**Servo motor with its drive built in, 400 W**

**Who and why**
- Builders of small packaging and dispensing machines want one bought unit per axis, with no control cabinet.
- We make motion components. We have machining, presswork, winding, moulding and board lines, and suppliers of castings, forgings, sections, gears, sintered parts, springs and coatings.
- 10,000 a year.

**Output**
- 400 W: 1.27 N m at 3,000 rpm, continuous at 48 V. Peak 3.8 N m for 3 s while accelerating.
- Supply 24 to 70 V DC. It cannot take braking energy back.
- Shaft loads: 180 N radial at mid-length, 90 N axial. Bearing life 20,000 h at rated speed.
- Smooth slow moves. Axes are horizontal, so nothing needs holding without power.

**Mates with**
- Machine face: 50 H7 bore for a 3 mm spigot, four M5 on a 70 mm circle, bolted from the motor side.
- Shaft 14 h6, 30 mm from the face, key 5 × 5 × 20, M5 end thread.
- Room for an optional 15 × 30 shaft seal.

**Room and mass, without mating plugs**
- 115 mm behind the face; 80 mm above the shaft axis; 34 mm below it and to each side.
- 1.8 kg.

**Control**
- Knows the shaft angle within a turn at power-up, and keeps it when the machine's stop circuit cuts motor power.
- CANopen, up to 12 units in a chain, addressed without a computer. RS232 for service. Status visible from above.
- A 30 N tug on a signal cable must not reach its plug.

**Surroundings**
- Indoors, air up to 40 °C, IP20, on an aluminium plate of 250 × 250 × 6 mm or more.

# The design

**What the shaft and winding must carry**

The radial load acts 15 mm in front of the mounting face. With bearing centres at 13 and 74.5 mm behind the face, the front bearing sees 180 × 89.5 / 61.5 = 262 N and the rear one 82 N. The rear bearing also takes the thrust.

The torque settles the motor's volume. A rotor about 34 mm across and 40 mm long needs an air-gap shear of about 17 kPa for 1.27 N m (T / 2πr²L, at mid-gap). A potted winding on a metal mounting plate should hold that continuously. Peak torque triples it for seconds only.

**Where the drive can go**

With 34 mm to each side, the drive fits behind the motor or above it. The motor with its encoder ends 100 mm behind the face. Two stacked boards in a case need about 32 mm more, so a rear drive would reach 132 mm against the 115 allowed. Above the motor, a box 91 × 60 × 32 mm ends 102 mm behind the face. Its boards can then be 53 mm wide and up to 84 mm long.

The box steps down at the front. The power plug enters on this low shelf, and the signal plugs enter on the higher deck.

**Twelve slots, ten poles**

Eight poles on twelve slots would cog 24 times a turn; ten poles cog 60 times, in smaller steps. The rotor has two rows of ten magnets, turned 3° from each other. That is half of the 6° cogging period, so the rows largely cancel.

The stator is 56 mm across with a 35 mm bore, in eighty 0.5 mm sheets of M400-50A. Magnets and glass tape bring the rotor to 34.2 mm, which leaves a running gap of 0.4 mm.

Each tooth carries 28 turns of two 0.5 mm strands, and each phase has two parallel paths. At 9.6 A a strand pair carries 4.8 A, or 12 A/mm². That is high for continuous duty, so the winding is potted in class F epoxy to carry its heat into the housing. Copper loss when hot is 3 × 9.6² × 0.166 Ω = 46 W. A printed ring joins the twelve coils, so no loose joints lie in the end turns.

**Bearings and a 1 mm sensor gap**

A 6202 carries the front and a 6001 the rear. The rear bearing locates the shaft, between a shoulder in its shield and a circlip. The encoder board stands on posts of the same shield, so housing length does not enter the sensor gap. The front bearing slides, and a wave washer compressed by 0.8 mm at 58 N/mm preloads both with 46 N.

For the angle I choose a diametrically magnetised disc on the shaft's tail, 1 mm from a sensor chip. An optical disc would need a clean track, which an IP20 unit cannot promise. A brass holder keeps the disc off the steel shaft, and a steel disc in the cover screens outside fields.

The shaft is C45, ground on its journals. Bending under the front bearing is 5.04 N m on 15 mm, or 15 MPa. Peak torque at the keyway, counting only the 8 mm core inside its floor less the M5 hole, gives 45 MPa. C45 bears about 200 MPa in rotating bending and yields in shear at about 176, so both hold, even with a notch factor of 3 on the bending.

**A frame with 2 mm walls**

The 56 mm bore leaves 2 mm at the flats of a 60 mm square. A cast housing with 1° of draft over its 62.5 mm would lose 1.1 mm of that at one end. An extruded 6063 section needs no draft. It carries eight lobes for M3 screws, and corner flutes that let M5 heads and a long key reach the flange.

The stator is shrunk in with 0.09 mm interference. Aluminium outgrows steel by about 0.05 mm at 100 °C, so 0.04 mm remains. A dowel sets the stator's angle.

The flange, rear shield and encoder cover have ribs, pockets and posts, so they are die-cast in A380. At 10,000 a year the dies are justified. Bearing seats and spigots are turned; the cover is used as cast.

**Keeping the drive cooler than the motor**

I estimate the housing at 88 °C at full load. A box bolted flat to it would heat the electronics, so the die-cast base stands 3 mm clear on four glass-epoxy washers with stainless screws. The power chips pass their heat through their board and a 12 × 42 mm silicone pad to a milled step in the floor. At 0.8 mm and 3 W/m K the pad adds 0.53 K/W.

The lid is 1.5 mm DC01, bent to a Z. One window serves all signal sockets and the address switch. Two welded loops take cable ties. Lancing the loops out of the lid would stretch the strip to about twice its length, and it would tear.

**Leads, stop and braking energy**

Three phase leads rise at the front through a moulded gland. Six encoder wires rise about 59 mm further back, through a rubber grommet. The phase plug, 11.5 × 5.2 mm, passes through gland, base and power board ready-made.

The power socket has five poles: logic feed, ground, motor supply and two for an outside braking resistor. The stop contactor opens only the motor supply, so angle and CAN stay alive. A chopper sends returned energy to the resistor from 73 V. On 48 V that alone would let braking push the supply up to 73 V, so a MOSFET wired as a blocking diode stands in the motor input. At 3 mΩ when hot it gives off 0.3 W at 10 A, which is about 1 K in the drive box, and 1.9 W during a peak.

**Order of assembly, and service**

1. The stator is wound, shrunk into the housing and potted.
2. The rotor is built with its front bearing and magnet holder pressed on.
3. The rear bearing is clipped into its shield, then pressed onto the shaft by its inner ring, through the shield. The shaft stands on the anvil and the front bearing is still free, so no press force crosses the balls.
4. The flange and wave washer follow, then encoder and cover.
5. Grommet, gland, base, pad and boards go on from above, and the lid closes the box.

For service, four screws free the lid, and both boards lift out upwards once plugs, screws and spacers are off. The potted stator is replaced with its housing.

**Check against the brief**

*Output.* Rated torque is to be tested. I estimate the winding at 105 °C and the drive box at 76 °C on the stated plate in 40 °C air. Full speed needs a phase crest of about 24 V, and 48 V gives 48 / √3 = 27.7 V. At 24 V the unit runs, but only to about 1,600 rpm at rated torque. At 70 V the bus stays below the chopper's 73 V, and its parts are rated for 100 V. The 3.8 N m peak for 3 s is to be tested; it heats the winding, copper and resin together, by about 20 K. The input is planned for 25 A during those 3 s, or 1,200 W, less about 450 W of copper loss, so full peak torque ends near 1,900 rpm. Smooth slow running and the braking circuit are to be tested. Braking energy stays out of the supply, since the blocking MOSFET lets no current back.

*Shaft loads.* Bearing fatigue life is met. The rear bearing is the worst, with thrust and preload together: 0.56 × 82 + 1.7 × 136 = 277 N, and (5,100 / 277)³ million turns is about 35,000 h against the 20,000 asked. To be tested: the grease's life in a housing at 88 °C, and outward thrust, which relies on the circlip and the inner ring's press fit.

*Room.* Met: 102 mm behind the face, 70.5 mm above the axis over the tie loops, 30 mm below, and 30.2 mm to the side over the nameplate.

*Mass.* Met: about 0.45 kg each for stator and rotor, 0.35 for the frame and 0.25 for the drive make 1.5 kg, under the design figure of 1.6 and the 1.8 allowed.

*Interfaces.* Met for spigot, bolts, shaft, key, thread and seal. The seal's seat is 30 mm across and 7 mm deep, as wide as a standard seal. A seat of 5.5 mm would save 1.5 mm of length and 4 N on each bearing, but the seal would stand 1.5 mm proud of the spigot.

*Control.* Met in layout: an absolute sensor, a separate logic feed, two CAN sockets, a four-pole switch with 16 codes, an RS232 socket and holes for four lights. The lights themselves are not in the model yet: four LEDs must go on the control board under the holes.

*Cable tug.* To be tested, with the loops' welds and the grip of the ties. The loops are 5 mm wide. A 30 N pull along the motor bends one to about 48 MPa; a pull across it twists its feet to about 52 MPa and loads their welds. The softest DC01 yields in shear at 81 MPa, which a loop 3 mm wide would pass with about 94.

*IP20.* Met: the widest free gap, 4.2 mm between the CAN sockets, stays under 12.5 mm.

*Volume.* The processes suit 10,000 a year, but the winding line's capacity isn't shown: its time for 120,000 coils has to be worked out.

*Weak spots.* The winding has no temperature sensor, only a current-time limit. Unless heat runs prove that enough, a thermistor must go into the potting. The phase plug is at its 30 A limit during peaks, so its maker must confirm 3 s at that current, or a larger plug is needed. The power socket is rated 24 A and carries 25 A for the 3 s of a peak. Before release the input limit must drop to 24 A, or a larger socket go in. Behind a 25 A fuse a lasting overload could burn it, so the fuse is a slow 20 A one, which still lets the peak pass. There is no safe-torque-off input, so the machine's contactor must do that work. The housing at 88 °C burns at a touch. That hazard stays open: it needs an open-mesh guard, which isn't in the model, and the buyer has still to be asked to fit one.

design.py (build123d, millimetres) builds the pieces and their assembly, and ends with product, the parts list, where each made piece names the folder of its shop programs. Its other words: bodies: what moves as one, the first standing still; joins: how the copies of a body hold; joints: a tree, each at 0 in the pose drawn; cables: drawn only; order: each copy with the way it comes from, and how far; show: about six seconds of the product at work; stands: false if it is held, hung or bolted down; mounted: what a wall, door or bench holds; in_place: wound, tied or threaded where it sits; yearly: how many are made in a year; spec: the ratings, loads, sizes and flows of such a product; drives: what moves each axis; tools: tool points with their payload. Part 1 of 2:

FILE: design.py
"""Integrated servo motor with a 60 mm flange: 400 W, 1.27 N m, 3000 rpm, 24 to 70 V DC, with its drive on top.

Motor pieces are built along their own Z, with Y up. Drive pieces have X along the box, from its front edge.
"""
import math

from build123d import *

# ---- Frame; names that end in _X are places along the shaft, from the mounting face
FRAME = 60
AXIS_Z = FRAME / 2
FLANGE_T, FLANGE_CORNER = 8, 4
SHIELD_X, SHIELD_T = 70.5, 6.5
COVER_X, COVER_L = SHIELD_X + SHIELD_T, 23
HOUSING_L = SHIELD_X - FLANGE_T
STOCK = 0.5  # on cast faces that are machined
LEAD_IN = 0.5
CAST_R = 0.8
SPIGOT_PLAY = 0.06

# ---- Screws
M3, M3_CLEAR, M3_BORE, M3_TAP = 3, 3.4, 5.8, 2.5
M25, M25_CLEAR, M25_TAP = 2.5, 2.7, 2.05
M5, M5_CLEAR, M5_TAP = 5, 5.5, 4.2
BOARD_HOLE = 3.2
HEAD_DEPTH, FRONT_HEAD_DEPTH = 3.3, 5.5
LOBE_A, LOBE_B, LOBE_R = 26, 16.2, 4  # the flutes between the lobes take an M5 cap screw with a DIN 127 or ISO 7092 washer
TIE_SCREWS = [(LOBE_A, LOBE_B), (-LOBE_B, LOBE_A), (-LOBE_A, -LOBE_B), (LOBE_B, -LOBE_A)]
SHIELD_SCREWS = [(i * LOBE_B, j * LOBE_A) for i in (1, -1) for j in (1, -1)]
COVER_SCREWS = [(i * LOBE_A, j * LOBE_B) for i in (1, -1) for j in (1, -1)]
END_THREAD, END_DRILL = 8.5, 10
FRONT_DOWEL, REAR_DOWEL = (27.7, -11.5), (-27.7, -11.5)
DOWEL_D, DOWEL_L, DOWEL_IN, DOWEL_CLEAR, DOWEL_DRILL, DOWEL_ROOM = 2, 6, 3.5, 2.1, 4.5, 3

# ---- Front flange: the 60 mm servo face, pilot 50 h7 x 3 and four M5 on a circle of 70
PILOT_D, PILOT_H, BOLT_CIRCLE, BOLT_SINK = 50, 3, 70, 6.3
BOLT = BOLT_CIRCLE / 2 * math.cos(math.radians(45))
BOLTS = [(i * BOLT, j * BOLT) for i in (1, -1) for j in (1, -1)]
RECESS_IN, RECESS_OUT, RECESS_DEPTH = 35, 46.5, 4.5
RIBS, RIB_W = 8, 1.5
SEAL_D, SEAL_STOP, SEAL_RELIEF_D, SEAL_FLOOR, SHAFT_HOLE = 30, 4, 27, 5, 16.5  # seat for an optional DIN 3760 seal 15 x 30 x 7
FRONT_BEARING, FRONT_BEARING_X = (15, 21.4, 35, 11), 7.5  # 6202: bore, inner ring, outside, width; it slides in its seat
WAVE_GAP, WAVE_FREE, WAVE_T, WAVE_IN = 1, 1.8, 0.4, 28  # 58 N/mm, so 46 N on both bearings
FRONT_SEAT_X, COLLAR_X = FRONT_BEARING_X - WAVE_GAP, FRONT_BEARING_X + FRONT_BEARING[3]
FRONT_HUB_D, FRONT_HUB_END, FRONT_SPIGOT_END = 39, COLLAR_X, 16
FRONT_POCKET_IN, FRONT_POCKET_OUT, FRONT_WEB_END, GLAND_LUG_W = 40.6, 51.5, 5.5, 6

# ---- Stator: 12 slots in a star of two paths, 0.125 ohm a phase; 1.27 N m at 9.6 A and 3.8 N m at 30 A
# At 400 W it loses 46 W in copper and 13 W in iron. On a 250 x 250 x 6 plate in air of 40 C the housing reaches 88 C and the winding (class F) 105 C.
SLOTS, STATOR_D, STATOR_BORE = 12, 56, 35
STACK_X, SHEET_T, SHEETS = 23.5, 0.5, 80
STACK_L = SHEET_T * SHEETS
SHRINK_FIT = 0.09  # shrunk in at 170 C; 0.04 is left with the housing at 100 C
TOOTH_W, TIP_BACK, YOKE_IN, SLOT_MOUTH, SLOT_R = 4, 18.5, 25.2, 2.4, 0.3
HALF_SLOT = math.radians(180 / SLOTS)
TOOTH_ANGLES = [90 + (k + 0.5) * 360 / SLOTS for k in range(SLOTS)]
CLOCK_X, CLOCK_Y, CLOCK_TIP, CLOCK_FLOOR = 34.5, 7.25, 26, 25.8  # a dowel through the housing's top runs in a groove of the stack
PEG_CIRCLE, PEG_ANGLES, PEG_D, PEG_L, PEG_HOLE = 52.6, (195, 345), 1.4, 2, 1.5
CAP_T, CAP_H, CAP_IN, CAP_OUT, CAP_MOUTH, CAP_DRAFT, SHOULDER_R = 0.8, 4.4, 35.1, 54.8, 2, 0.5, 0.5
CAP_NOTCH_W, CAP_NOTCH_AT, WIRE_SLOT_W, LEDGE_H = 3, 26.6, 2.4, 2.6
LINER_T, NEEDLE_LANE = 0.15, 1.5  # the winding needle is 1.2 across
TURNS, STRANDS, WIRE_D, END_TURN = 28, 2, 0.5, (2.1, 3.3)  # 0.544 over the enamel: 56 wires in layers that hold 11, 11, 11, 11, 9, 6 and 3
TERMINAL_X, TERMINAL_Y, TERMINAL_D, TERMINAL_L, TERMINAL_IN, TERMINAL_FIT, TERMINAL_HOLE = 26.15, 2.6, 0.8, 6, 2, 0.01, 1.1
TAIL_W, TAIL_H = 1.9, 1.1  # a coil's end, wrapped round its pin
BOARD_T = 1.6
RING_IN, RING_OUT, RING_EAR_W, RING_EAR_TOP = 40.2, 55.2, 10, 31.1
RING_X = STACK_X - CAP_H - BOARD_T
LEAD_D, LEAD_PITCH, LEAD_Y, LEAD_HOLE, LEAD_BEND = 2, 3.2, 29.3, 1.7, 6.2
RESIN_IN, RESIN_COVER, LEAD_GRIP = 35.8, 0.8, 2.5

# ---- Rotor: 10 poles in two rows, north and south by turns; 0.42 kg cm2
POLES, ROTOR_D, CORE_D, CORE_BORE, SKEW = 10, 34, 29, 16, 3
CORE_RIB_W, CORE_RIB_H = 0.7, 0.5
MAGNET_ARC, MAGNET_EDGE, BOND, WRAP_T = 32.5, 1, 0.03, 0.1
BALANCE_D, BALANCE_T = 31, 2.5
HOLDER_D, HOLDER_L, HOLDER_SEAT, HOLDER_VENT = 11, 7.5, 4, 4
SENSE_D, SENSE_T, SENSE_GAP, SENSOR_H = 6, 2.5, 1, 1.1

# ---- Shaft: 14 h6 x 30, with a DIN 6885 A key
SHAFT_D, SHAFT_OUT, SHAFT_STEP_X, SHAFT_CHAMFER = 14, 30, -2.5, 1
END_HOLE_SINK, END_HOLE_THREAD, END_HOLE_DRILL = 7.5, 12, 15
KEY_W, KEYWAY_W, KEY_L, KEY_DEPTH, KEY_X, KEY_TURN = 5, 4.98, 20, 3, -17, -42
JOURNAL_FIT, CORE_FIT, HOLDER_FIT, PLUG_FIT = 0.01, 0.03, 0.025, 0.04
COLLAR_D, REAR_SHOULDER_D, TAIL_D, TAIL_END_X = 19, 15, 8, 83
RELIEF_W, RELIEF_DEPTH, CENTRE_D = 1, 0.2, 3  # grinding reliefs and the tail's centre hole
REAR_BEARING, REAR_BEARING_X = (12, 17.1, 28, 8), 70.5  # 6001; it locates the shaft, next to the encoder
CORE_SEAT_X = (STACK_X - BALANCE_T, STACK_X + STACK_L + BALANCE_T + LEAD_IN)
HOLDER_X = TAIL_END_X - HOLDER_SEAT

# ---- Housing and lead gland
REAR_BORE = 55
NOTCH_W, NOTCH_END_X = 13, 31
GLAND_SEAT, GLAND_SCREW_X, GLAND_WALL, GLAND_W = 27.2, 12.5, 1.2, NOTCH_W - 0.3
GLAND_FRONT, GLAND_END, SLEEVE_T = 3, 18.3, 1  # behind the screw; 13 x 10.5 inside, which lets the phase plug through
GLAND_FOOT, GLAND_TOP = 0.9, 8.3  # above the seat
GLAND_THREAD, GLAND_DRILL = 5.7, 6.7

# ---- Rear shield and encoder
REAR_SPIGOT_L = 2
CLIP_T, CLIP_GROOVE_D, CLIP_GROOVE_W, CLIP_LAND = 1.2, 29.4, 1.3, 2.4  # DIN 472 28 x 1.2, which asks for a land of 2.1
CLIP_X = REAR_BEARING_X - CLIP_T
CLIP_GROOVE_AT = CLIP_X + CLIP_T / 2 - SHIELD_X
REAR_SEAT_END = REAR_BEARING_X + REAR_BEARING[3] - SHIELD_X
REAR_HUB_D, REAR_HUB_START, REAR_HUB_END = 33.5, CLIP_GROOVE_AT - CLIP_GROOVE_W / 2 - CLIP_LAND, 10
REAR_HOLE = 21  # lets the press sleeve onto the bearing's inner ring
REAR_POCKET_IN, REAR_POCKET_OUT, REAR_WEB_T = 34.6, 50.5, 2.5
COVER_PILOT_IN, COVER_PILOT_D, COVER_PILOT_H = 50.6, 54.7, 1.5
POST_D, POST_CIRCLE, POST_THREAD, POST_DRILL = 5.5, 41, 5.5, 7
POSTS = [(POST_CIRCLE / 2 * math.cos(math.radians(a)), POST_CIRCLE / 2 * math.sin(math.radians(a))) for a in (30, 150, 270)]
ENCODER_X, ENCODER_D = HOLDER_X + HOLDER_L + SENSE_GAP + SENSOR_H, 48
ENCODER_SOCKET_Y, WIRES, WIRE_PITCH, SIGNAL_D = 14, 6, 1.25, 0.8  # JST GH
GH_W, GH_T, GH_H, GH_PLUG_OUT = 10.75, 4.25, 4.2, 2.5
WIRE_X = ENCODER_X - GH_T / 2

# ---- Encoder cover
COVER_EAR_L, COVER_RELIEF_AT, COVER_RELIEF_R = 19, (22.6, 11.7), 3.6
COVER_BORE, COVER_END_BORE, COVER_WALL, COVER_DRAFT, COVER_CORE_DRAFT = 55, 50, 2, 1.1, 2.3
GROMMET_W, GROMMET_L, GROMMET_LIP, GROMMET_SQUEEZE = 12, 14, 2, 0.4
GROMMET_SLIT, GROMMET_NECK = (9, 2), (12, 5)
SCREEN_D, SCREEN_T = 47, 1

# ---- Drive box
BOX_X, BOX_Z, BOX_L, BOX_W, BOX_H = 11, 63, 91, 60, 32
SHELF_L, SHELF_H, LID_T, LID_R, LID_PLAY, BOX_CORNER = 19.5, 16.5, 1.5, 1.5, 0.3, 1
RIM_H, FOOT_H = BOX_H - LID_T, BOX_Z - FRAME
BOX_WALL, BOX_FLOOR, BOX_DRAFT, BOX_CORE_DRAFT, CORNER_POST = 2, 2, 0.9, 1.8, 8
LID_INSET, LID_SINK, LID_HOLE, LID_HEAD = 5, 6, 3.8, 1.65
LID_SCREWS = [(x, j * (BOX_W / 2 - LID_INSET), z) for x, z in ((LID_INSET, SHELF_H), (BOX_L - LID_INSET, BOX_H)) for j in (1, -1)]
LID_THREAD, LID_DRILL, POST_SINK = 5.7, 6.7, 4.2
FEET = [(x, j * 17) for x in (21, 42.5) for j in (1, -1)]
FOOT_D, FOOT_SEAT, FOOT_WELL, FOOT_THREAD, FOOT_DRILL = 10.5, 0.5, 6.4, 5.25, 6
FOOT_WASHER = (3.2, 9, 1.5)  # with stainless screws, 0.15 W/K from the motor: the box stays at 76 C at full load in air of 40 C
FOOT_L = FOOT_H - FOOT_WASHER[2]
POWER_Z, SPACER_L, BOSS_D = 4.5, 18, 6.4
CONTROL_Z = POWER_Z + BOARD_T + SPACER_L
BOSS_Y = 22.5
SPACERS = [(x, j * BOSS_Y) for x in (27.5, 76) for j in (1, -1)]
POWER_SCREWS = [(14.5, j * BOSS_Y) for j in (1, -1)]
PAD_AT, PAD, PAD_T, PAD_R, PAD_SQUEEZE = 57, (12, 42), 1, 1.5, 0.2
LOOP_AT, LOOP_PITCH = (81.4, -11.5), 14
LOOPS = [(LOOP_AT[0], LOOP_AT[1] + j * LOOP_PITCH / 2) for j in (1, -1)]
LOOP_L, LOOP_W, LOOP_H, LOOP_T, LOOP_R, LOOP_FOOT_R, LOOP_FOOT = 6.4, 5, 5.5, 1.2, 1, 0.6, 3
LOOP_WINDOW = (LOOP_L + 2 * LOOP_FOOT_R, LOOP_W + 0.4)
LIGHTS, LIGHT_D = [(38 + 4.75 * k, -23.7) for k in range(4)], 3.2
POWER_AT, POWER_WINDOW = (7.4, 3.5), (9.3, 30)
SIGNAL_WINDOW = [(29.5, 21), (29.5, -12.5), (27.5, -12.5), (27.5, -18), (29.5, -18), (29.5, -20.5), (38, -20.5), (38, 9), (58, 9), (58, 21)]
WINDOW_R = 0.8
NAMEPLATE, NAMEPLATE_X, LABEL_T, LABEL_R = (58, 32), 38, 0.2, 0.8
STICKER, STICKER_AT = (10, 13), (82.5, 14.5)

# ---- Boards and what stands on them
BOARD_W, BOARD_END, POWER_START, CONTROL_START, BOARD_NOTCH = 53, 87.5, 3.3, 23.5, 9.5
LEAD_SLOT_AT, LEAD_SLOT, WIRE_SLOT = 17, (7, 12.8), (5, 11)  # each lets its plug through
PIN_L = 3
POWER_PITCH, POWER_SOCKET = 5.08, (8.5, 27.4, 12)
SIGNAL_PITCH = 2
CAN_AT, CAN_SOCKET = [(32.5, 14.4), (41.2, 14.4)], (4.5, 9.6, 9.2)
IO_AT, IO_SOCKET = (33.6, 0), (6.3, 18, 7.8)
SERIAL_AT, SERIAL_SOCKET, SERIAL_LATCH = (33.2, -14.8), (5.4, 9.6, 7.6), (2.2, 3.2, 9.6)
SWITCH_AT, SWITCH, SWITCH_PITCH, SWITCH_ROWS = (51, 15), (11.7, 9.8, 5.8), 2.54, 7.62
CAPACITORS, CAPACITOR, CAPACITOR_PITCH = [(x, j * 13.5) for x in (29.5, 77) for j in (1, -1)], (10, 12.5), 5
PHASE_AT, PHASE_PITCH, PHASE_W, PHASE_H, PHASE_AXIS = (23.5, 0), 3.5, 11.5, 5.2, 2.7  # MR30PW-FB socket, facing the rear
PHASE_BACK, PHASE_FACE, PHASE_NOSE, PHASE_PLUG_L = 4, 8.05, (6.1, 10.3, 4), 14.5  # from the contact row; the MR30-M plug has its cap on
ANCHOR_X, ANCHOR_PITCH = 5, 13
STACK_AT, STACK_WAYS, STACK_BASE, STACK_SOCKET_H = (49, 23.6), 11, 2, 6.35
WIRE_SOCKET_AT = (83.5, 0)

ON = (Align.CENTER, Align.CENTER, Align.MIN)
UNDER = (Align.CENTER, Align.CENTER, Align.MAX)


def grid(nx, dx, ny, dy, at=(0, 0)):
    """Places of a pin field, counted across Y first."""
    return [(at[0] + (i - (nx - 1) / 2) * dx, at[1] + (j - (ny - 1) / 2) * dy) for i in range(nx) for j in range(ny)]


def polar(r, degrees):
    return r * math.cos(math.radians(degrees)), r * math.sin(math.radians(degrees))


def half_section(points):
    """A closed outline of (radius, z), to revolve about Z; a third number rounds that corner."""
    with BuildSketch(Plane.XZ) as section:
        Polygon(*[p[:2] for p in points], align=None)
        for r, z, radius in (p for p in points if len(p) == 3):
            fillet(section.vertices().sort_by_distance((r, z, 0))[0], radius)
    return section.sketch


def drilled(depth, d, drill_depth, drill_d):
    """A blind tapped hole that runs from z = 0 down, with the drill's run-out and point."""
    point = drill_d / 2 * math.tan(math.radians(20))
    with BuildPart() as hole:
        revolve(half_section([(0, 0), (d / 2, 0), (d / 2, -depth), (drill_d / 2, -depth), (drill_d / 2, -drill_depth), (0, -drill_depth - point)]), Axis.Z)
    return hole.part


def drafted(sketch, start, depth, angle, radius=CAST_R):
    """Bodies or pockets that taper away from z = start and end in a radius; a negative depth runs down."""
    plane = Plane.XY.offset(start)
    bodies = []
    for face in sketch.faces():
        with BuildPart() as body:
            extrude(plane * face, amount=abs(depth), dir=(0, 0, 1))
            draft(body.faces().sort_by(Axis.Z)[1:-1], plane, angle)
            if radius:
                fillet(body.edges().group_by(Axis.Z)[-1], radius)
            if depth < 0:
                mirror(about=plane, mode=Mode.REPLACE)
        bodies.append(body.part.solid())
    return Compound(bodies)


def ribbed_ring(inner, outer, turn=0, lug=0, corner=1.6):
    """The fields between the ribs of an end shield."""
    with BuildSketch() as fields:
        Circle(outer / 2)
        Circle(inner / 2, mode=Mode.SUBTRACT)
        with PolarLocations((inner + outer) / 4, RIBS, start_angle=turn):
            Rectangle(outer / 3, RIB_W, mode=Mode.SUBTRACT)
        if lug:
            Rectangle(lug, outer, align=(Align.CENTER, Align.MIN), mode=Mode.SUBTRACT)
        fillet(fields.vertices(), corner)
    return fields.sketch


def motor_section():
    """The frame's outline: eight screw lobes, and a flute at each corner for the mounting bolts."""
    span = math.dist((LOBE_A, LOBE_B), (BOLT, BOLT))
    flat = (FRAME / 2, LOBE_B)
    blend = (LOBE_A + (BOLT - LOBE_A) * LOBE_R / span, LOBE_B + (BOLT - LOBE_B) * LOBE_R / span)
    with BuildSketch() as corner:
        with BuildLine():
            RadiusArc(flat, blend, -LOBE_R)
            ThreePointArc(blend, polar(BOLT_CIRCLE / 2 - span + LOBE_R, 45), blend[::-1])
            RadiusArc(blend[::-1], flat[::-1], -LOBE_R)
            Polyline(flat[::-1], (flat[1], FRAME), (FRAME, FRAME), (FRAME, flat[1]), flat)
        make_face()
    with BuildSketch() as section:
        Rectangle(FRAME, FRAME)
        with PolarLocations(0, 4):
            add(corner.sketch, mode=Mode.SUBTRACT)
    return section.sketch


# ================================================================ motor frame
def flange_casting():
    parting = FLANGE_T + STOCK
    with BuildSketch() as plate:
        RectangleRounded(FRAME, FRAME, FLANGE_CORNER)
    with BuildPart() as casting:
        add(drafted(plate.sketch, parting, -FLANGE_T - 2 * STOCK, 1.8, 0))
        pilot, spigot, hub = PILOT_D / 2 + STOCK, STATOR_D / 2 + STOCK, FRONT_HUB_D / 2
        revolve(half_section([(0, -PILOT_H), (pilot, -PILOT_H), (pilot + 0.2, -STOCK, CAST_R), (spigot + 1, -STOCK), (spigot + 1, parting), (spigot + 0.3, parting, 0.6), (spigot, FRONT_SPIGOT_END),
                              (hub + 0.2, FRONT_SPIGOT_END), (hub, FRONT_HUB_END), (0, FRONT_HUB_END)]), Axis.Z)
        seal, relief, seat, hole, floor = SEAL_D / 2 - 0.3, SEAL_RELIEF_D / 2 - 0.3, FRONT_BEARING[2] / 2 - 0.3, SHAFT_HOLE / 2 - STOCK, FRONT_SEAT_X + 0.3
        revolve(half_section([(0, -PILOT_H), (seal, -PILOT_H), (seal - 0.4, SEAL_STOP - 0.3, 0.5), (relief, SEAL_STOP - 0.3), (relief - 0.1, SEAL_FLOOR - 0.3, 0.5), (hole - 0.3, SEAL_FLOOR - 0.3), (hole, floor),
                              (seat - 0.65, floor, 0.6), (seat, FRONT_HUB_END), (0, FRONT_HUB_END)]), Axis.Z, mode=Mode.SUBTRACT)
        add(drafted(ribbed_ring(RECESS_IN, RECESS_OUT, 180 / RIBS, corner=1), -PILOT_H, RECESS_DEPTH, 4.5, 0.5), mode=Mode.SUBTRACT)
        add(drafted(ribbed_ring(FRONT_POCKET_IN, FRONT_POCKET_OUT, lug=GLAND_LUG_W), FRONT_SPIGOT_END, FRONT_WEB_END - FRONT_SPIGOT_END, 3), mode=Mode.SUBTRACT)
        with Locations(*[(*p, -STOCK) for p in BOLTS]):
            Cone(2.45, 2, parting + STOCK, align=ON, mode=Mode.SUBTRACT)
        with Locations(*[(*p, -STOCK) for p in TIE_SCREWS]):
            Cone(2.55, 2.2, FRONT_HEAD_DEPTH, align=ON, mode=Mode.SUBTRACT)
    return casting.part


FLANGE_FRONT = [(PILOT_D / 2 - 0.3, -PILOT_H), (PILOT_D / 2, -PILOT_H + 0.3), (PILOT_D / 2, 0)]
FLANGE_SEAL = [(SEAL_D / 2 + LEAD_IN, -PILOT_H), (SEAL_D / 2, -PILOT_H + LEAD_IN), (SEAL_D / 2, SEAL_STOP), (SEAL_RELIEF_D / 2, SEAL_STOP), (SEAL_RELIEF_D / 2, SEAL_FLOOR)]
FLANGE_SPIGOT = [((STATOR_D - SPIGOT_PLAY) / 2 - LEAD_IN, FRONT_SPIGOT_END), ((STATOR_D - SPIGOT_PLAY) / 2, FRONT_SPIGOT_END - LEAD_IN), ((STATOR_D - SPIGOT_PLAY) / 2, FLANGE_T)]
SLIDE_R = (FRONT_BEARING[2] + JOURNAL_FIT) / 2
FLANGE_BORE = [(SLIDE_R + LEAD_IN, FRONT_HUB_END), (SLIDE_R, FRONT_HUB_END - LEAD_IN), (SLIDE_R, FRONT_SEAT_X), (SHAFT_HOLE / 2, FRONT_SEAT_X), (SHAFT_HOLE / 2, SEAL_FLOOR)]


def make_front_flange():
    with BuildPart() as flange:
        add(flange_casting())
        revolve(half_section([*FLANGE_FRONT, (FRAME, 0), (FRAME, -PILOT_H)]), Axis.Z, mode=Mode.SUBTRACT)
        revolve(half_section([*FLANGE_SPIGOT, (FRAME, FLANGE_T), (FRAME, FRONT_SPIGOT_END)]), Axis.Z, mode=Mode.SUBTRACT)
        revolve(half_section([(0, FRONT_HUB_END), *FLANGE_BORE, *FLANGE_SEAL[::-1], (0, -PILOT_H)]), Axis.Z, mode=Mode.SUBTRACT)
        with Locations(*[Location((*p, 0), (180, 0, 0)) for p in BOLTS]):
            CounterSinkHole(M5_CLEAR / 2, BOLT_SINK / 2, FLANGE_T + 1, 90)
        with Locations(*[Location((*p, 0), (180, 0, 0)) for p in TIE_SCREWS]):
            CounterBoreHole(M3_CLEAR / 2, M3_BORE / 2, FRONT_HEAD_DEPTH, FLANGE_T + 1)
        with Locations((*FRONT_DOWEL, FLANGE_T)):
            Cylinder(DOWEL_CLEAR / 2, DOWEL_ROOM, align=UNDER, mode=Mode.SUBTRACT)
        # Seat and thread for the lead gland
        with Locations((0, GLAND_SEAT, FLANGE_T)):
            Box(FRAME / 2, 5, FRONT_SPIGOT_END, align=(Align.CENTER, Align.MIN, Align.MIN), mode=Mode.SUBTRACT)
        with Locations(Location((0, GLAND_SEAT, GLAND_SCREW_X), (-90, 0, 0))):
            add(drilled(GLAND_THREAD, M3, GLAND_DRILL, M3_TAP), mode=Mode.SUBTRACT)
    return flange.part


HOUSING_BORE = [(STATOR_D / 2 + LEAD_IN, 0), (STATOR_D / 2, LEAD_IN), (STATOR_D / 2, STACK_X + STACK_L - FLANGE_T), (REAR_BORE / 2, STACK_X + STACK_L - FLANGE_T),
                (REAR_BORE / 2, HOUSING_L - LEAD_IN), (REAR_BORE / 2 + LEAD_IN, HOUSING_L)]
HOUSING_FEET = [(y, BOX_X + x - FLANGE_T) for x, y in FEET]


def make_housing():
    with BuildPart() as housing:
        extrude(motor_section(), amount=HOUSING_L)
        revolve(half_section([(0, 0), *HOUSING_BORE, (0, HOUSING_L)]), Axis.Z, mode=Mode.SUBTRACT)
        with Locations(*[Location((*p, 0), (180, 0, 0)) for p in TIE_SCREWS], *[Pos(*p, HOUSING_L) for p in SHIELD_SCREWS]):
            add(drilled(END_THREAD, M3, END_DRILL, M3_TAP), mode=Mode.SUBTRACT)
        with Locations(Location((*FRONT_DOWEL, 0), (180, 0, 0)), Pos(*REAR_DOWEL, HOUSING_L)):
            add(drilled(DOWEL_IN, DOWEL_D, DOWEL_DRILL, DOWEL_D - 0.2), mode=Mode.SUBTRACT)
        with Locations(*[Location((x, FRAME / 2, z), (-90, 0, 0)) for x, z in HOUSING_FEET]):
            add(drilled(FOOT_THREAD, M3, FOOT_DRILL, M3_TAP), mode=Mode.SUBTRACT)
        # The dowel that clocks the stator
        with Locations(Location((CLOCK_Y, FRAME / 2, CLOCK_X - FLANGE_T), (-90, 0, 0))):
            Hole(DOWEL_D / 2, FRAME / 2 - CLOCK_TIP)
        # Notch for the phase leads
        with BuildSketch(Plane.XZ.offset(-FRAME / 2)):
            RectangleRounded(NOTCH_W, 2 * (NOTCH_END_X - FLANGE_T), 1.5)
        extrude(amount=4, mode=Mode.SUBTRACT)
    return housing.part


def shield_casting():
    post_end = ENCODER_X - SHIELD_X + STOCK
    with BuildPart() as casting:
        extrude(motor_section().moved(Pos(0, 0, -STOCK)), amount=SHIELD_T + STOCK, taper=1.8)
        spigot, hub, pilot, rim = REAR_BORE / 2 + STOCK, REAR_HUB_D / 2, COVER_PILOT_D / 2, COVER_PILOT_IN / 2
        revolve(half_section([(0, REAR_HUB_START), (hub - 0.15, REAR_HUB_START), (hub, -REAR_SPIGOT_L, 0.5),
                              (spigot - 0.2, -REAR_SPIGOT_L), (spigot, -STOCK), (pilot, SHIELD_T), (pilot - 0.25, SHIELD_T + COVER_PILOT_H),
                              (rim + 0.25, SHIELD_T + COVER_PILOT_H), (rim, SHIELD_T, CAST_R), (hub, SHIELD_T, CAST_R), (hub - 0.3, REAR_HUB_END), (0, REAR_HUB_END)]), Axis.Z)
        with BuildSketch(Plane.XY.offset(SHIELD_T)):
            with PolarLocations(POST_CIRCLE / 2 - 3, 3, start_angle=30):
                Rectangle(6, 3)
        extrude(amount=REAR_HUB_END - SHIELD_T - 0.5, taper=4)
        with Locations(*[(*p, SHIELD_T) for p in POSTS]):
            Cone(POST_D / 2 + 0.35, POST_D / 2, post_end - SHIELD_T, align=ON)
        seat, hole = REAR_BEARING[2] / 2 - 0.3, REAR_HOLE / 2 - 0.3
        revolve(half_section([(0, REAR_HUB_START), (seat, REAR_HUB_START), (seat - 0.65, REAR_SEAT_END - 0.3, 0.6), (hole, REAR_SEAT_END - 0.3), (hole - 0.3, REAR_HUB_END), (0, REAR_HUB_END)]), Axis.Z, mode=Mode.SUBTRACT)
        add(drafted(ribbed_ring(REAR_POCKET_IN, REAR_POCKET_OUT), -REAR_SPIGOT_L, REAR_SPIGOT_L + SHIELD_T - REAR_WEB_T, 4), mode=Mode.SUBTRACT)
        with Locations(*[(*p, SHIELD_T) for p in SHIELD_SCREWS]):
            Cone(2.25, 2.55, HEAD_DEPTH - STOCK, align=UNDER, mode=Mode.SUBTRACT)
    return casting.part


SHIELD_SPIGOT = [((REAR_BORE - SPIGOT_PLAY) / 2 - 0.3, -REAR_SPIGOT_L), ((REAR_BORE - SPIGOT_PLAY) / 2, 0.3 - REAR_SPIGOT_L), ((REAR_BORE - SPIGOT_PLAY) / 2, 0)]
SHIELD_BORE = [(REAR_BEARING[2] / 2 + 0.3, REAR_HUB_START), (REAR_BEARING[2] / 2, REAR_HUB_START + 0.3), (REAR_BEARING[2] / 2, REAR_SEAT_END), (REAR_HOLE / 2, REAR_SEAT_END), (REAR_HOLE / 2, REAR_HUB_END)]


def make_rear_shield():
    with BuildPart() as shield:
        add(shield_casting())
        revolve(half_section([*SHIELD_SPIGOT, (FRAME, 0), (FRAME, -REAR_SPIGOT_L)]), Axis.Z, mode=Mode.SUBTRACT)
        revolve(half_section([(0, REAR_HUB_START), *SHIELD_BORE, (0, REAR_HUB_END)]), Axis.Z, mode=Mode.SUBTRACT)
        with Locations((0, 0, CLIP_GROOVE_AT)):
            Cylinder(CLIP_GROOVE_D / 2, CLIP_GROOVE_W, mode=Mode.SUBTRACT)
        split(bisect_by=Plane.XY.offset(ENCODER_X - SHIELD_X), keep=Keep.BOTTOM)
        with Locations(*[(*p, SHIELD_T) for p in SHIELD_SCREWS]):
            Cylinder(M3_BORE / 2, HEAD_DEPTH, align=UNDER, mode=Mode.SUBTRACT)
            Hole(M3_CLEAR / 2)
        with Locations(*COVER_SCREWS):
            Hole(M3 / 2)
        with Locations(*[(*p, ENCODER_X - SHIELD_X) for p in POSTS]):
            add(drilled(POST_THREAD, M25, POST_DRILL, M25_TAP), mode=Mode.SUBTRACT)
        with Locations(REAR_DOWEL):
            Cylinder(DOWEL_CLEAR / 2, DOWEL_ROOM, align=ON, mode=Mode.SUBTRACT)
    return shield.part


def cover_outside():
    with BuildPart() as body:
        extrude(motor_section(), amount=COVER_L, taper=COVER_DRAFT)
        with BuildSketch(Plane.XY.offset(COVER_EAR_L)):
            with GridLocations(2 * COVER_RELIEF_AT[0] + 16, 2 * COVER_RELIEF_AT[1] + 16, 2, 2):
                RectangleRounded(16, 16, COVER_RELIEF_R)
        extrude(amount=COVER_L - COVER_EAR_L + 1, taper=-2.5, mode=Mode.SUBTRACT)
    return body.part


def make_encoder_cover():
    step = COVER_EAR_L - COVER_WALL
    with BuildSketch() as room:
        Circle(COVER_BORE / 2)
        for x, y in SHIELD_SCREWS:
            SlotCenterPoint((0.85 * x, 0.85 * y), (x, y), 5)
        fillet([v for v in room.vertices() if abs(math.hypot(v.X, v.Y) - COVER_BORE / 2) < 0.01 and abs(v.Y) > 1], 1)
    with BuildSketch() as end_room:
        Circle(COVER_END_BORE / 2)
    with BuildPart() as cover:
        add(cover_outside())
        add(drafted(room.sketch, 0, step, COVER_CORE_DRAFT), mode=Mode.SUBTRACT)
        add(drafted(end_room.sketch, step, COVER_L - COVER_WALL - step, 4.5), mode=Mode.SUBTRACT)
        with Locations(*COVER_SCREWS):
            Cone(2.4, M3_CLEAR / 2, COVER_EAR_L, align=ON, mode=Mode.SUBTRACT)
        # Notch for the grommet
        with BuildSketch(Plane.XZ.offset(-FRAME / 2 - 1)) as notch:
            Trapezoid(GROMMET_W + 1, GROMMET_L, 88, align=(Align.CENTER, Align.MIN))
            fillet(notch.vertices().group_by(Axis.Y)[-1], 1)
        extrude(amount=6, mode=Mode.SUBTRACT)
    return cover.part


def make_field_screen():
    with BuildPart() as screen:
        Cylinder(SCREEN_D / 2, SCREEN_T, align=ON)
    return screen.part


def gland_outside():
    with BuildPart() as body:
        with BuildSketch(Plane.XY.offset(GLAND_FOOT)):
            with Locations(((GLAND_FRONT + GLAND_END) / 2, 0)):
                RectangleRounded(GLAND_END - GLAND_FRONT, GLAND_W, 1.6)
        extrude(amount=GLAND_TOP - GLAND_FOOT, taper=0.6)
    return body.part


def make_lead_gland():
    """An open sleeve round the phase leads, from the housing into the drive box; its origin is under the screw."""
    with BuildPart() as gland:
        add(gland_outside())
        with BuildSketch():
            with Locations((FLANGE_T + 0.1 - GLAND_SCREW_X, 0)):
                Rectangle(GLAND_SCREW_X - FLANGE_T + GLAND_FRONT + 0.8, GLAND_W, align=(Align.MIN, Align.CENTER))
            Circle(BOARD_HOLE / 2, mode=Mode.SUBTRACT)
        extrude(amount=GLAND_WALL, taper=0.6)
        with BuildSketch():
            with Locations(((GLAND_FRONT + GLAND_END) / 2, 0)):
                RectangleRounded(GLAND_END - GLAND_FRONT - 2 * SLEEVE_T, GLAND_W - 2 * SLEEVE_T, 0.6)
        extrude(amount=GLAND_TOP, taper=0.6, mode=Mode.SUBTRACT)
    return gland.part


def make_encoder_grommet():
    """Its origin is on the wires, level with the motor's top."""
    front = COVER_X - WIRE_X
    with BuildPart() as grommet:
        with BuildSketch(Plane.XY.offset(-GROMMET_SQUEEZE)):
            with Locations((front + GROMMET_L / 2, 0)):
                RectangleRounded(GROMMET_L, GROMMET_W, 1)
        extrude(amount=-2)
        with BuildSketch(Plane.XY.offset(-GROMMET_SQUEEZE)):
            with Locations((front + (GROMMET_L + GROMMET_LIP) / 2, 0)):
                RectangleRounded(GROMMET_L + GROMMET_LIP, GROMMET_W + 2 * GROMMET_LIP, 2)
        extrude(amount=FOOT_H + 2 * GROMMET_SQUEEZE)
        with BuildSketch():
            RectangleRounded(*GROMMET_NECK[::-1], 1.5)
        extrude(amount=FOOT_H + BOX_FLOOR + LEAD_IN)
        with BuildSketch():
            SlotOverall(*GROMMET_SLIT, rotation=90)
        extrude(amount=10, both=True, mode=Mode.SUBTRACT)
    return grommet.part


# ================================================================ stator
def slot_side(x, gap):
    """How far a part of the tooth on +X reaches sideways at x, if it leaves that gap to its neighbour's."""
    return x * math.tan(HALF_SLOT) - gap / 2 / math.cos(HALF_SLOT)


def round_slot(lip, inset=0):
    """The corners of the slot that follows the tooth on +X, from the lip on this tooth round to that on the next."""
    half = [*lip, (TIP_BACK + inset, TOOTH_W / 2 + inset), (YOKE_IN - inset, TOOTH_W / 2 + inset)]
    c, s = math.cos(2 * HALF_SLOT), math.sin(2 * HALF_SLOT)
    return [*half, (YOKE_IN - inset, slot_side(YOKE_IN - inset, 0)), *[(x * c + y * s, x * s - y * c) for x, y in half[::-1]]]


def on_teeth():
    return PolarLocations(0, SLOTS, start_angle=TOOTH_ANGLES[0])


SLOT_OUTLINE = round_slot([(x, slot_side(x, SLOT_MOUTH)) for x in (STATOR_BORE / 2 - 2, TIP_BACK)])
CLOCK_GROOVE, CLOCK_GROOVE_AT = (DOWEL_CLEAR, 2), (CLOCK_Y, CLOCK_FLOOR + 1)
PEGS = [polar(PEG_CIRCLE / 2, a) for a in PEG_ANGLES]
TERMINALS = [[polar(math.hypot(TERMINAL_X, TERMINAL_Y), a + j * math.degrees(math.atan2(TERMINAL_Y, TERMINAL_X))) for j in (-1, 1)] for a in TOOTH_ANGLES]
TERMINAL_PLACES = [p for pair in TERMINALS for p in pair]
TERMINAL_Z = TERMINAL_IN - LEDGE_H - TERMINAL_L
LEAD_PADS = grid(3, LEAD_PITCH, 1, 0, (0, LEAD_Y))


def stator_outline():
    with BuildSketch() as slot:
        Polygon(*SLOT_OUTLINE, align=None)
        fillet(slot.vertices(), SLOT_R)
    with BuildSketch() as outline:
        Circle((STATOR_D + SHRINK_FIT) / 2)
        Circle(STATOR_BORE / 2, mode=Mode.SUBTRACT)
        with on_teeth():
            add(slot.sketch, mode=Mode.SUBTRACT)
    return outline.sketch


def make_stator_lamination():
    with BuildPart() as sheet:
        with BuildSketch():
            add(stator_outline())
            with Locations(CLOCK_GROOVE_AT):
                RectangleRounded(*CLOCK_GROOVE, SLOT_R, mode=Mode.SUBTRACT)
            with Locations(*PEGS):
                Circle(PEG_HOLE / 2, mode=Mode.SUBTRACT)
        extrude(amount=SHEET_T)
    return sheet.part


def make_tooth_insulator():
    """The end cap for all twelve teeth, alike at both ends of the stack: a rim, and for each tooth a spoke and a flange. The slot mouths stay open."""
    with BuildSketch() as rim:
        Circle(CAP_OUT / 2)
        RegularPolygon(YOKE_IN, SLOTS, major_radius=False, mode=Mode.SUBTRACT)
        # Notches that pass the clocking dowel, whichever way round the cap lies
        with PolarLocations(CAP_NOTCH_AT + 1, 2, start_angle=TOOTH_ANGLES[-1], angular_range=2 * 360 / SLOTS):
            Rectangle(2, CAP_NOTCH_W, mode=Mode.SUBTRACT)
    with BuildSketch() as flange:
        Polygon(*[(x, j * slot_side(x, CAP_MOUTH)) for x, j in ((TIP_BACK - 2, -1), (TIP_BACK, -1), (TIP_BACK, 1), (TIP_BACK - 2, 1))], align=None)
        Circle(CAP_IN / 2, mode=Mode.SUBTRACT)
    with BuildPart() as tooth:
        with Locations(((TIP_BACK + YOKE_IN) / 2, 0)):
            Box(YOKE_IN - TIP_BACK + 0.4, TOOTH_W, CAP_T, align=UNDER)
        fillet(tooth.edges().filter_by(Axis.X).group_by(Axis.Z)[0], SHOULDER_R)
        add(drafted(flange.sketch, 0, -CAP_H, CAP_DRAFT, 0))
    with BuildSketch() as wire_slots:
        with Locations(*[(TERMINAL_X, j * TERMINAL_Y) for j in (1, -1)]):
            Rectangle(3, WIRE_SLOT_W)
    with BuildPart() as insulator:
        add(drafted(rim.sketch, 0, -CAP_H, CAP_DRAFT, 0))
        with on_teeth():
            add(tooth.part)
            add(drafted(wire_slots.sketch, -CAP_H, CAP_H - LEDGE_H, 2, 0), mode=Mode.SUBTRACT)
        with Locations(*[(*p, -LEDGE_H) for p in TERMINAL_PLACES]):
            Cylinder((TERMINAL_D - TERMINAL_FIT) / 2, TERMINAL_IN, align=ON, mode=Mode.SUBTRACT)
        with Locations(*PEGS):
            Cone(PEG_D / 2, PEG_D / 2 - 0.1, PEG_L, align=ON)
    return insulator.part


def make_slot_liner():
    """Insulating paper, folded to the slot; it runs on through both end caps, and its lips leave the needle's lane open."""
    outer, inner = [round_slot([(TIP_BACK + inset, slot_side(TIP_BACK + inset, NEEDLE_LANE))], inset) for inset in (0, LINER_T)]
    with BuildPart() as liner:
        with BuildSketch(Plane.XY.offset(-CAP_T)) as fold:
            Polygon(*outer, *inner[::-1], align=None)
            fillet([v for v in fold.vertices() if any(math.dist((v.X, v.Y), p) < 0.01 for p in outer[1:-1])], SLOT_R)
        extrude(amount=STACK_L + 2 * CAP_T, dir=(0, 0, 1))
    return liner.part


def coil_outside(beyond=0):
    """The coil on the tooth on +X as a solid, with both tails; beyond runs it on into the cap's flanges."""
    near, far = TIP_BACK + LINER_T, YOKE_IN - LINER_T
    with BuildPart() as body:
        for x, end in zip((near - beyond, far + beyond), END_TURN):
            with BuildSketch(Plane.YZ.offset(x)):
                with Locations((0, STACK_L / 2)):
                    RectangleRounded(2 * slot_side(x, NEEDLE_LANE), STACK_L + 2 * (CAP_T + end), end + 0.4)
        loft(ruled=True)
        with BuildSketch(Plane.XY.offset(-LEDGE_H - 0.1)):
            with Locations(*[(TERMINAL_X - TAIL_W / 2, j * TERMINAL_Y) for j in (1, -1)]):
                SlotCenterToCenter(TAIL_W, TAIL_W)
        extrude(amount=-TAIL_H)
    return body.part


def make_coil():  # the turns are drawn as their envelope
    """Its two strands are needle-wound one after the other, each from pin to pin."""
    with BuildPart() as coil:
        add(coil_outside())
        with Locations((STATOR_D / 2, 0, STACK_L / 2)):
            Box(STATOR_D, TOOTH_W + 2 * LINER_T, STACK_L + 2 * CAP_T, mode=Mode.SUBTRACT)
        with Locations(*[(TERMINAL_X, j * TERMINAL_Y) for j in (1, -1)]):
            Hole(TERMINAL_D / 2)
    return coil.part


def make_terminal_pin():
    with BuildPart() as pin:
        Cylinder(TERMINAL_D / 2, TERMINAL_L, align=ON)
        chamfer(pin.edges().filter_by(GeomType.CIRCLE), 0.2)
    return pin.part


def make_winding_resin(insulator):  # what soaks in between the wires is not drawn
    """Epoxy, poured under vacuum round a mandrel: it fills the slots, ties the end turns to the housing, and holds the ring and the leads."""
    front, back = -CAP_H - BOARD_T - RESIN_COVER, STACK_L + CAP_H
    with BuildPart() as resin:
        revolve(half_section([(RING_IN / 2, front), (STATOR_D / 2, front), (STATOR_D / 2, STACK_L), (REAR_BORE / 2, STACK_L), (REAR_BORE / 2, back),
                              (RESIN_IN / 2, back), (RESIN_IN / 2, -CAP_H), (RING_IN / 2, -CAP_H)]), Axis.Z)
        with Locations((0, RING_OUT / 2 - 2, front)):
            Box(RING_EAR_W, RING_EAR_TOP - RING_OUT / 2 + 2 + RESIN_COVER, RESIN_COVER + BOARD_T + LEAD_GRIP, align=(Align.CENTER, Align.MIN, Align.MIN))
        with Locations(*[(*p, -CAP_H) for p in LEAD_PADS]):
            Cylinder(LEAD_D / 2, LEAD_GRIP, align=ON, mode=Mode.SUBTRACT)
        extrude(ring_outline().moved(Pos(0, 0, -CAP_H - BOARD_T)), amount=BOARD_T, mode=Mode.SUBTRACT)
        extrude(stator_outline(), amount=STACK_L, mode=Mode.SUBTRACT)
        with Locations(Location(), Location((0, 0, STACK_L), (0, 180, 0))):
            add(insulator, mode=Mode.SUBTRACT)
        with on_teeth():
            add(coil_outside(2 * LINER_T), mode=Mode.SUBTRACT)
            add(make_slot_liner(), mode=Mode.SUBTRACT)
        with Locations(*[(*p, TERMINAL_Z) for p in TERMINAL_PLACES]):
            Cylinder(TERMINAL_D / 2, TERMINAL_L, align=ON, mode=Mode.SUBTRACT)
    return resin.solids().sort_by(SortBy.VOLUME)[-1]


def bare_board(outline, holes):
    """A circuit board with its holes, given as (diameter, places)."""
    with BuildPart() as board:
        extrude(outline, amount=BOARD_T)
        for d, places in holes:
            with Locations(*places):
                Hole(d / 2)
    return board.part


def ring_outline():
    with BuildSketch() as outline:
        Circle(RING_OUT / 2)
        RectangleRounded(RING_EAR_W, RING_EAR_TOP, 0.6, align=(Align.CENTER, Align.MIN))
        fillet([v for v in outline.vertices() if abs(abs(v.X) - RING_EAR_W / 2) < 0.01 and RING_IN / 2 < v.Y < RING_OUT / 2], 0.6)
        Circle(RING_IN / 2, mode=Mode.SUBTRACT)
    return outline.sketch


def make_connection_ring():
    return bare_board(ring_outline(), [(TERMINAL_HOLE, TERMINAL_PLACES), (LEAD_HOLE, LEAD_PADS)])


# ================================================================ rotor
JOURNALS = {  # diameter, from, to
    "output": (SHAFT_D - 0.005, -SHAFT_OUT, SHAFT_STEP_X),
    "front": (FRONT_BEARING[0] + JOURNAL_FIT, SHAFT_STEP_X, COLLAR_X),
    "core": (CORE_BORE + CORE_FIT, *CORE_SEAT_X),
    "rear": (REAR_BEARING[0] + JOURNAL_FIT, REAR_BEARING_X, REAR_BEARING_X + REAR_BEARING[3]),
    "tail": (TAIL_D + HOLDER_FIT, REAR_BEARING_X + REAR_BEARING[3], TAIL_END_X)}
RELIEFS = [("front", COLLAR_X - RELIEF_W), ("core", CORE_SEAT_X[0]), ("rear", REAR_BEARING_X)]

def shaft_profile(stock=0):
    """The shaft's outside as (radius, z), with that much grinding stock on its journals."""
    output, front, core, rear, tail = [d / 2 + stock for d, _, _ in JOURNALS.values()]
    step, collar, shoulder, rear_end = 0.3, COLLAR_D / 2, REAR_SHOULDER_D / 2, JOURNALS["rear"][2]
    return [(output - SHAFT_CHAMFER - stock, -SHAFT_OUT), (output, SHAFT_CHAMFER + stock - SHAFT_OUT), (output, SHAFT_STEP_X - LEAD_IN), (front, SHAFT_STEP_X),
            (front, COLLAR_X), (collar, COLLAR_X), (collar, CORE_SEAT_X[0]), (core, CORE_SEAT_X[0]), (core, CORE_SEAT_X[1] - LEAD_IN - stock), (shoulder, CORE_SEAT_X[1]),
            (shoulder, REAR_BEARING_X), (rear, REAR_BEARING_X), (rear, rear_end - LEAD_IN - stock), (rear - LEAD_IN - stock, rear_end), (tail, rear_end),
            (tail, TAIL_END_X - step - stock), (tail - step - stock, TAIL_END_X)]


def make_shaft():
    """Its origin lies in the mounting face; the keyway faces +X."""
    with BuildPart() as shaft:
        revolve(half_section([(0, -SHAFT_OUT), *shaft_profile(), (0, TAIL_END_X)]), Axis.Z)
        for journal, z in RELIEFS:
            r = JOURNALS[journal][0] / 2
            revolve(half_section([(r - RELIEF_DEPTH, z), (r + 1, z), (r + 1, z + RELIEF_W), (r - RELIEF_DEPTH, z + RELIEF_W)]), Axis.Z, mode=Mode.SUBTRACT)
        with Locations(Location((0, 0, -SHAFT_OUT), (180, 0, 0))):
            add(drilled(END_HOLE_THREAD, M5, END_HOLE_DRILL, M5_TAP), mode=Mode.SUBTRACT)
            Cone(0, END_HOLE_SINK / 2, END_HOLE_SINK / 2 / math.tan(math.radians(30)), align=UNDER, mode=Mode.SUBTRACT)
        with Locations((0, 0, TAIL_END_X)):
            Cone(0, CENTRE_D / 2, CENTRE_D / 2 / math.tan(math.radians(30)), align=UNDER, mode=Mode.SUBTRACT)
        with BuildSketch(Plane.YZ.offset(SHAFT_D / 2 - KEY_DEPTH)):
            with Locations((0, KEY_X)):
                SlotOverall(KEY_L, KEYWAY_W, rotation=90)
        extrude(amount=KEY_W, mode=Mode.SUBTRACT)
    return shaft.part


def rotor_outline():
    with BuildSketch() as outline:
        Circle(CORE_D / 2)
        with PolarLocations(CORE_D / 2, POLES, start_angle=180 / POLES):
            RectangleRounded(2 * CORE_RIB_H, CORE_RIB_W, 0.25)
    return outline.sketch


def make_rotor_lamination():
    with BuildPart() as sheet:
        extrude(rotor_outline(), amount=SHEET_T)
        Hole(CORE_BORE / 2)
    return sheet.part


def make_rotor_magnet():
    back, a = CORE_D / 2 + BOND, MAGNET_ARC / 2
    with BuildPart() as magnet:
        with BuildSketch():
            with BuildLine():
                ThreePointArc(polar(back, a), (back, 0), polar(back, -a))
                Line(polar(back, -a), polar(back + MAGNET_EDGE, -a))
                ThreePointArc(polar(back + MAGNET_EDGE, -a), (ROTOR_D / 2, 0), polar(back + MAGNET_EDGE, a))
                Line(polar(back + MAGNET_EDGE, a), polar(back, a))
            make_face()
        extrude(amount=STACK_L / 2)
    return magnet.part


def ring(inner, outer, length, edge=0):
    with BuildPart() as part:
        Cylinder(outer / 2, length, align=ON)
        Hole(inner / 2)
        if edge:
            chamfer(part.edges().filter_by(GeomType.CIRCLE), edge)
    return part.part


def inner_ring(bore, shoulder, outside, width):
    with BuildPart() as part:
        add(ring(bore, shoulder, width, 0.3))
        with Locations((0, 0, width / 2)):
            Torus(shoulder / 2 + 1.2, 2, mode=Mode.SUBTRACT)
    return part.part


def outer_ring(bore, shoulder, outside, width):  # its row of balls is drawn as a bead that runs in the inner ring's track
    with BuildPart() as part:
        add(ring(shoulder + 0.5, outside, width, 0.3))
        with Locations((0, 0, width / 2)):
            Torus(shoulder / 2 + 1.2, 1.97)
    return part.part


def make_magnet_wrap():
    return ring(ROTOR_D, ROTOR_D + 2 * WRAP_T, STACK_L)


def make_balance_ring():
    return ring(CORE_BORE, BALANCE_D, BALANCE_T, 0.3)


HOLDER_SHAFT_SIDE = [(TAIL_D / 2 + 0.3, 0), (TAIL_D / 2, 0.3), (TAIL_D / 2, HOLDER_SEAT), (HOLDER_VENT / 2, HOLDER_SEAT)]
HOLDER_MAGNET_SIDE = [(SENSE_D / 2 + 0.3, HOLDER_L), (SENSE_D / 2 + BOND, HOLDER_L - 0.3), (SENSE_D / 2 + BOND, HOLDER_L - SENSE_T), (HOLDER_VENT / 2, HOLDER_L - SENSE_T)]


def make_magnet_holder():
    with BuildPart() as holder:
        revolve(half_section([*HOLDER_SHAFT_SIDE, *HOLDER_MAGNET_SIDE[::-1], (HOLDER_D / 2, HOLDER_L), (HOLDER_D / 2, 0)]), Axis.Z)
    return holder.part


# ================================================================ drive box
GLAND_HOLE_AT = GLAND_SCREW_X + (GLAND_FRONT + GLAND_END) / 2 - BOX_X
WIRE_AT = WIRE_X - BOX_X
PAD_Z = POWER_Z - PAD_T + PAD_SQUEEZE


def above_rim():
    """All that lies above the base's stepped rim, where the lid sits."""
    riser, shelf = SHELF_L + LID_T + LID_PLAY, SHELF_H - LID_T
    with BuildPart() as space:
        with BuildSketch(Plane.XZ) as side:
            Polygon((-40, shelf), (riser, shelf), (riser + 0.4, RIM_H), (BOX_L + 40, RIM_H), (BOX_L + 40, 80), (-40, 80), align=None)
            fillet([v for v in side.vertices() if abs(v.X - riser) < 0.01], LID_R + LID_T - 0.2)
            fillet([v for v in side.vertices() if abs(v.X - riser - 0.4) < 0.01], LID_R)
        extrude(amount=BOX_W + 20, both=True)
    return space.part


def base_outside():
    with BuildSketch() as plan:
        RectangleRounded(BOX_L, BOX_W, BOX_CORNER, align=(Align.MIN, Align.CENTER))
    return drafted(plan.sketch, RIM_H, -RIM_H, BOX_DRAFT, 0)


def base_casting():
    with BuildSketch() as room:
        with Locations((BOX_L / 2, 0)):
            Rectangle(BOX_L - 2 * BOX_WALL, BOX_W - 2 * BOX_WALL)
            with GridLocations(BOX_L, BOX_W, 2, 2):
                RectangleRounded(2 * CORNER_POST, 2 * CORNER_POST, 3, mode=Mode.SUBTRACT)
        fillet([v for v in room.vertices() if min(v.X, BOX_L - v.X, BOX_W / 2 - abs(v.Y)) < BOX_WALL + 0.01], 2)
    with BuildPart() as casting:
        add(base_outside())
        add(above_rim(), mode=Mode.SUBTRACT)
        add(drafted(room.sketch, RIM_H, BOX_FLOOR - RIM_H, BOX_CORE_DRAFT), mode=Mode.SUBTRACT)
        # Board bosses and the cooling step
        with BuildSketch(Plane.XY.offset(BOX_FLOOR)):
            for x, y in SPACERS + POWER_SCREWS:
                SlotCenterPoint((x, y + math.copysign(1.6, y)), (x, y), BOSS_D + 0.6)
        extrude(amount=1.5, taper=8)
        with Locations(*[(*p, BOX_FLOOR) for p in SPACERS + POWER_SCREWS]):
            Cone(BOSS_D / 2, BOSS_D / 2 - 0.3, POWER_Z + STOCK - BOX_FLOOR, align=ON)
        with BuildSketch(Plane.XY.offset(BOX_FLOOR)):
            with Locations((PAD_AT, 0)):
                RectangleRounded(PAD[0] + 1, PAD[1] + 1, 2)
        extrude(amount=PAD_Z + STOCK - BOX_FLOOR, taper=7)
        fillet(casting.edges(Select.LAST).group_by(Axis.Z)[0], 0.6)
        # Feet, which stand on insulating washers and keep the box 3 mm off the hot motor
        with Locations(*FEET):
            Cone(FOOT_D / 2 - 0.3, FOOT_D / 2, FOOT_L + STOCK, align=UNDER)
        fillet([e for e in casting.edges().filter_by(GeomType.CIRCLE) if abs(e.radius - FOOT_D / 2) < 0.01], 0.6)
        with Locations(*[(*p, FOOT_SEAT) for p in FEET]):
            Cone(FOOT_WELL / 2, FOOT_WELL / 2 + 0.25, BOX_FLOOR - FOOT_SEAT, align=ON, mode=Mode.SUBTRACT)
            Cone(1.3, 1.55, FOOT_SEAT + FOOT_L + STOCK, align=UNDER, mode=Mode.SUBTRACT)
        # Passages for the gland and the grommet
        with BuildSketch():
            with Locations((GLAND_HOLE_AT, 0)):
                RectangleRounded(GLAND_END - GLAND_FRONT + 0.4, GLAND_W + 0.4, 1.5)
            with Locations((WIRE_AT, 0)):
                RectangleRounded(*GROMMET_NECK[::-1], 1.5)
        extrude(amount=BOX_FLOOR, taper=-7, mode=Mode.SUBTRACT)
        # The corner posts are cored from below
        for x, y, z in LID_SCREWS:
            depth = min(z - LID_T - LID_DRILL - 3, 17)
            with Locations((x, y)):
                Cone(2.5, 2.5 - 0.05 * depth - 0.1, depth, align=ON, mode=Mode.SUBTRACT)
    return casting.part


def make_drive_base():
    with BuildPart() as base:
        add(base_casting())
        with Locations((0, 0, -FOOT_L)):
            Box(2 * BOX_L, BOX_W, 1, align=UNDER, mode=Mode.SUBTRACT)
        with Locations((PAD_AT, 0, PAD_Z)):
            Box(PAD[0] + 2, PAD[1] + 2, 1, align=ON, mode=Mode.SUBTRACT)
        with Locations(*[(*p, POWER_Z) for p in SPACERS + POWER_SCREWS]):
            Cylinder(4, 1, align=ON, mode=Mode.SUBTRACT)
            Hole(M3 / 2, POWER_Z + 1)
        with Locations(*[(*p, FOOT_SEAT) for p in FEET]):
            Hole(M3_CLEAR / 2, FOOT_L + 1)
        with Locations(*[(x, y, z - LID_T) for x, y, z in LID_SCREWS]):
            add(drilled(LID_THREAD, M3, LID_DRILL, M3_TAP), mode=Mode.SUBTRACT)
            Cone(0, POST_SINK / 2, POST_SINK / 2, align=UNDER, mode=Mode.SUBTRACT)
    return base.part


def make_drive_lid():
    with BuildPart() as lid:
        with BuildSketch(Plane.XZ) as side:
            Polygon((0, SHELF_H), (0, SHELF_H - LID_T), (SHELF_L + LID_T, SHELF_H - LID_T), (SHELF_L + LID_T, RIM_H), (BOX_L, RIM_H), (BOX_L, BOX_H), (SHELF_L, BOX_H), (SHELF_L, SHELF_H), align=None)
            corners = lambda *points: [v for v in side.vertices() if any(math.dist((v.X, v.Y), p) < 0.01 for p in points)]
            fillet(corners((SHELF_L, SHELF_H), (SHELF_L + LID_T, RIM_H)), LID_R)
            fillet(corners((SHELF_L + LID_T, SHELF_H - LID_T), (SHELF_L, BOX_H)), LID_R + LID_T)
        extrude(amount=BOX_W / 2, both=True)
        fillet(lid.edges().filter_by(Axis.Z).filter_by(lambda e: abs(e.length - LID_T) < 0.01), BOX_CORNER)
        with BuildSketch() as windows:
            Polygon(*SIGNAL_WINDOW, align=None)
            with Locations(POWER_AT):
                Rectangle(*POWER_WINDOW)
            with Locations(*LOOPS):
                Rectangle(*LOOP_WINDOW)
            fillet(windows.vertices(), WINDOW_R)
            with Locations(*LIGHTS):
                Circle(LIGHT_D / 2)
        extrude(amount=BOX_H, dir=(0, 0, 1), mode=Mode.SUBTRACT)
        with Locations(*LID_SCREWS):
            CounterSinkHole(LID_HOLE / 2, LID_SINK / 2, LID_T + 1, 90)
    return lid.part


def make_tie_loop():
    """A hat-shaped strap that stands up through the lid; z = 0 is the lid's underside."""
    leg, top = (LOOP_L - LOOP_T) / 2, LID_T + LOOP_H - LOOP_T / 2
    end = LOOP_L / 2 + LOOP_FOOT
    with BuildPart() as loop:
        with BuildSketch(Plane.XZ):
            with BuildLine():
                FilletPolyline((-end, -LOOP_T / 2), (-leg, -LOOP_T / 2), (-leg, top / 2), radius=LOOP_FOOT_R + LOOP_T / 2)
                FilletPolyline((-leg, top / 2), (-leg, top), (leg, top), (leg, top / 2), radius=LOOP_R + LOOP_T / 2)
                FilletPolyline((leg, top / 2), (leg, -LOOP_T / 2), (end, -LOOP_T / 2), radius=LOOP_FOOT_R + LOOP_T / 2)
            trace(line_width=LOOP_T)
        extrude(amount=LOOP_W / 2, dir=(0, 1, 0), both=True)
    return loop.part


def sheet_piece(size, thickness, radius):
    with BuildPart() as piece:
        with BuildSketch():
            RectangleRounded(*size, radius)
        extrude(amount=thickness)
    return piece.part


def make_thermal_pad():
    return sheet_piece(PAD, PAD_T, PAD_R)


def make_nameplate():
    return sheet_piece(NAMEPLATE, LABEL_T, LABEL_R)


def make_warning_sticker():
    return sheet_piece(STICKER, LABEL_T, LABEL_R)


# ================================================================ boards
def pins(nx, dx, ny, dy, hole, d):
    """A part's pin field: where its pins stand, the board's holes and the pins' thickness."""
    return {"grid": (nx, dx, ny, dy), "hole": hole, "d": d}


POWER_PINS = pins(1, 0, 5, POWER_PITCH, 1.5, 1.3)
PHASE_PINS = pins(1, 0, 3, PHASE_PITCH, 1.9, 1.6)
ANCHOR_PINS = pins(1, 0, 2, ANCHOR_PITCH, 1, 0.8)
CAPACITOR_PINS = pins(2, CAPACITOR_PITCH, 1, 0, 0.9, 0.7)
STACK_PINS = pins(STACK_WAYS, SIGNAL_PITCH, 2, SIGNAL_PITCH, 0.8, 0.6)
FOUR_PINS = pins(1, 0, 4, SIGNAL_PITCH, 0.8, 0.6)
IO_PINS = pins(2, SIGNAL_PITCH, 8, SIGNAL_PITCH, 0.8, 0.6)
SWITCH_PINS = pins(4, SWITCH_PITCH, 2, SWITCH_ROWS, 0.8, 0.6)


def pin_holes(field, *places):
    return field["hole"], [p for at in places for p in grid(*field["grid"], at)]
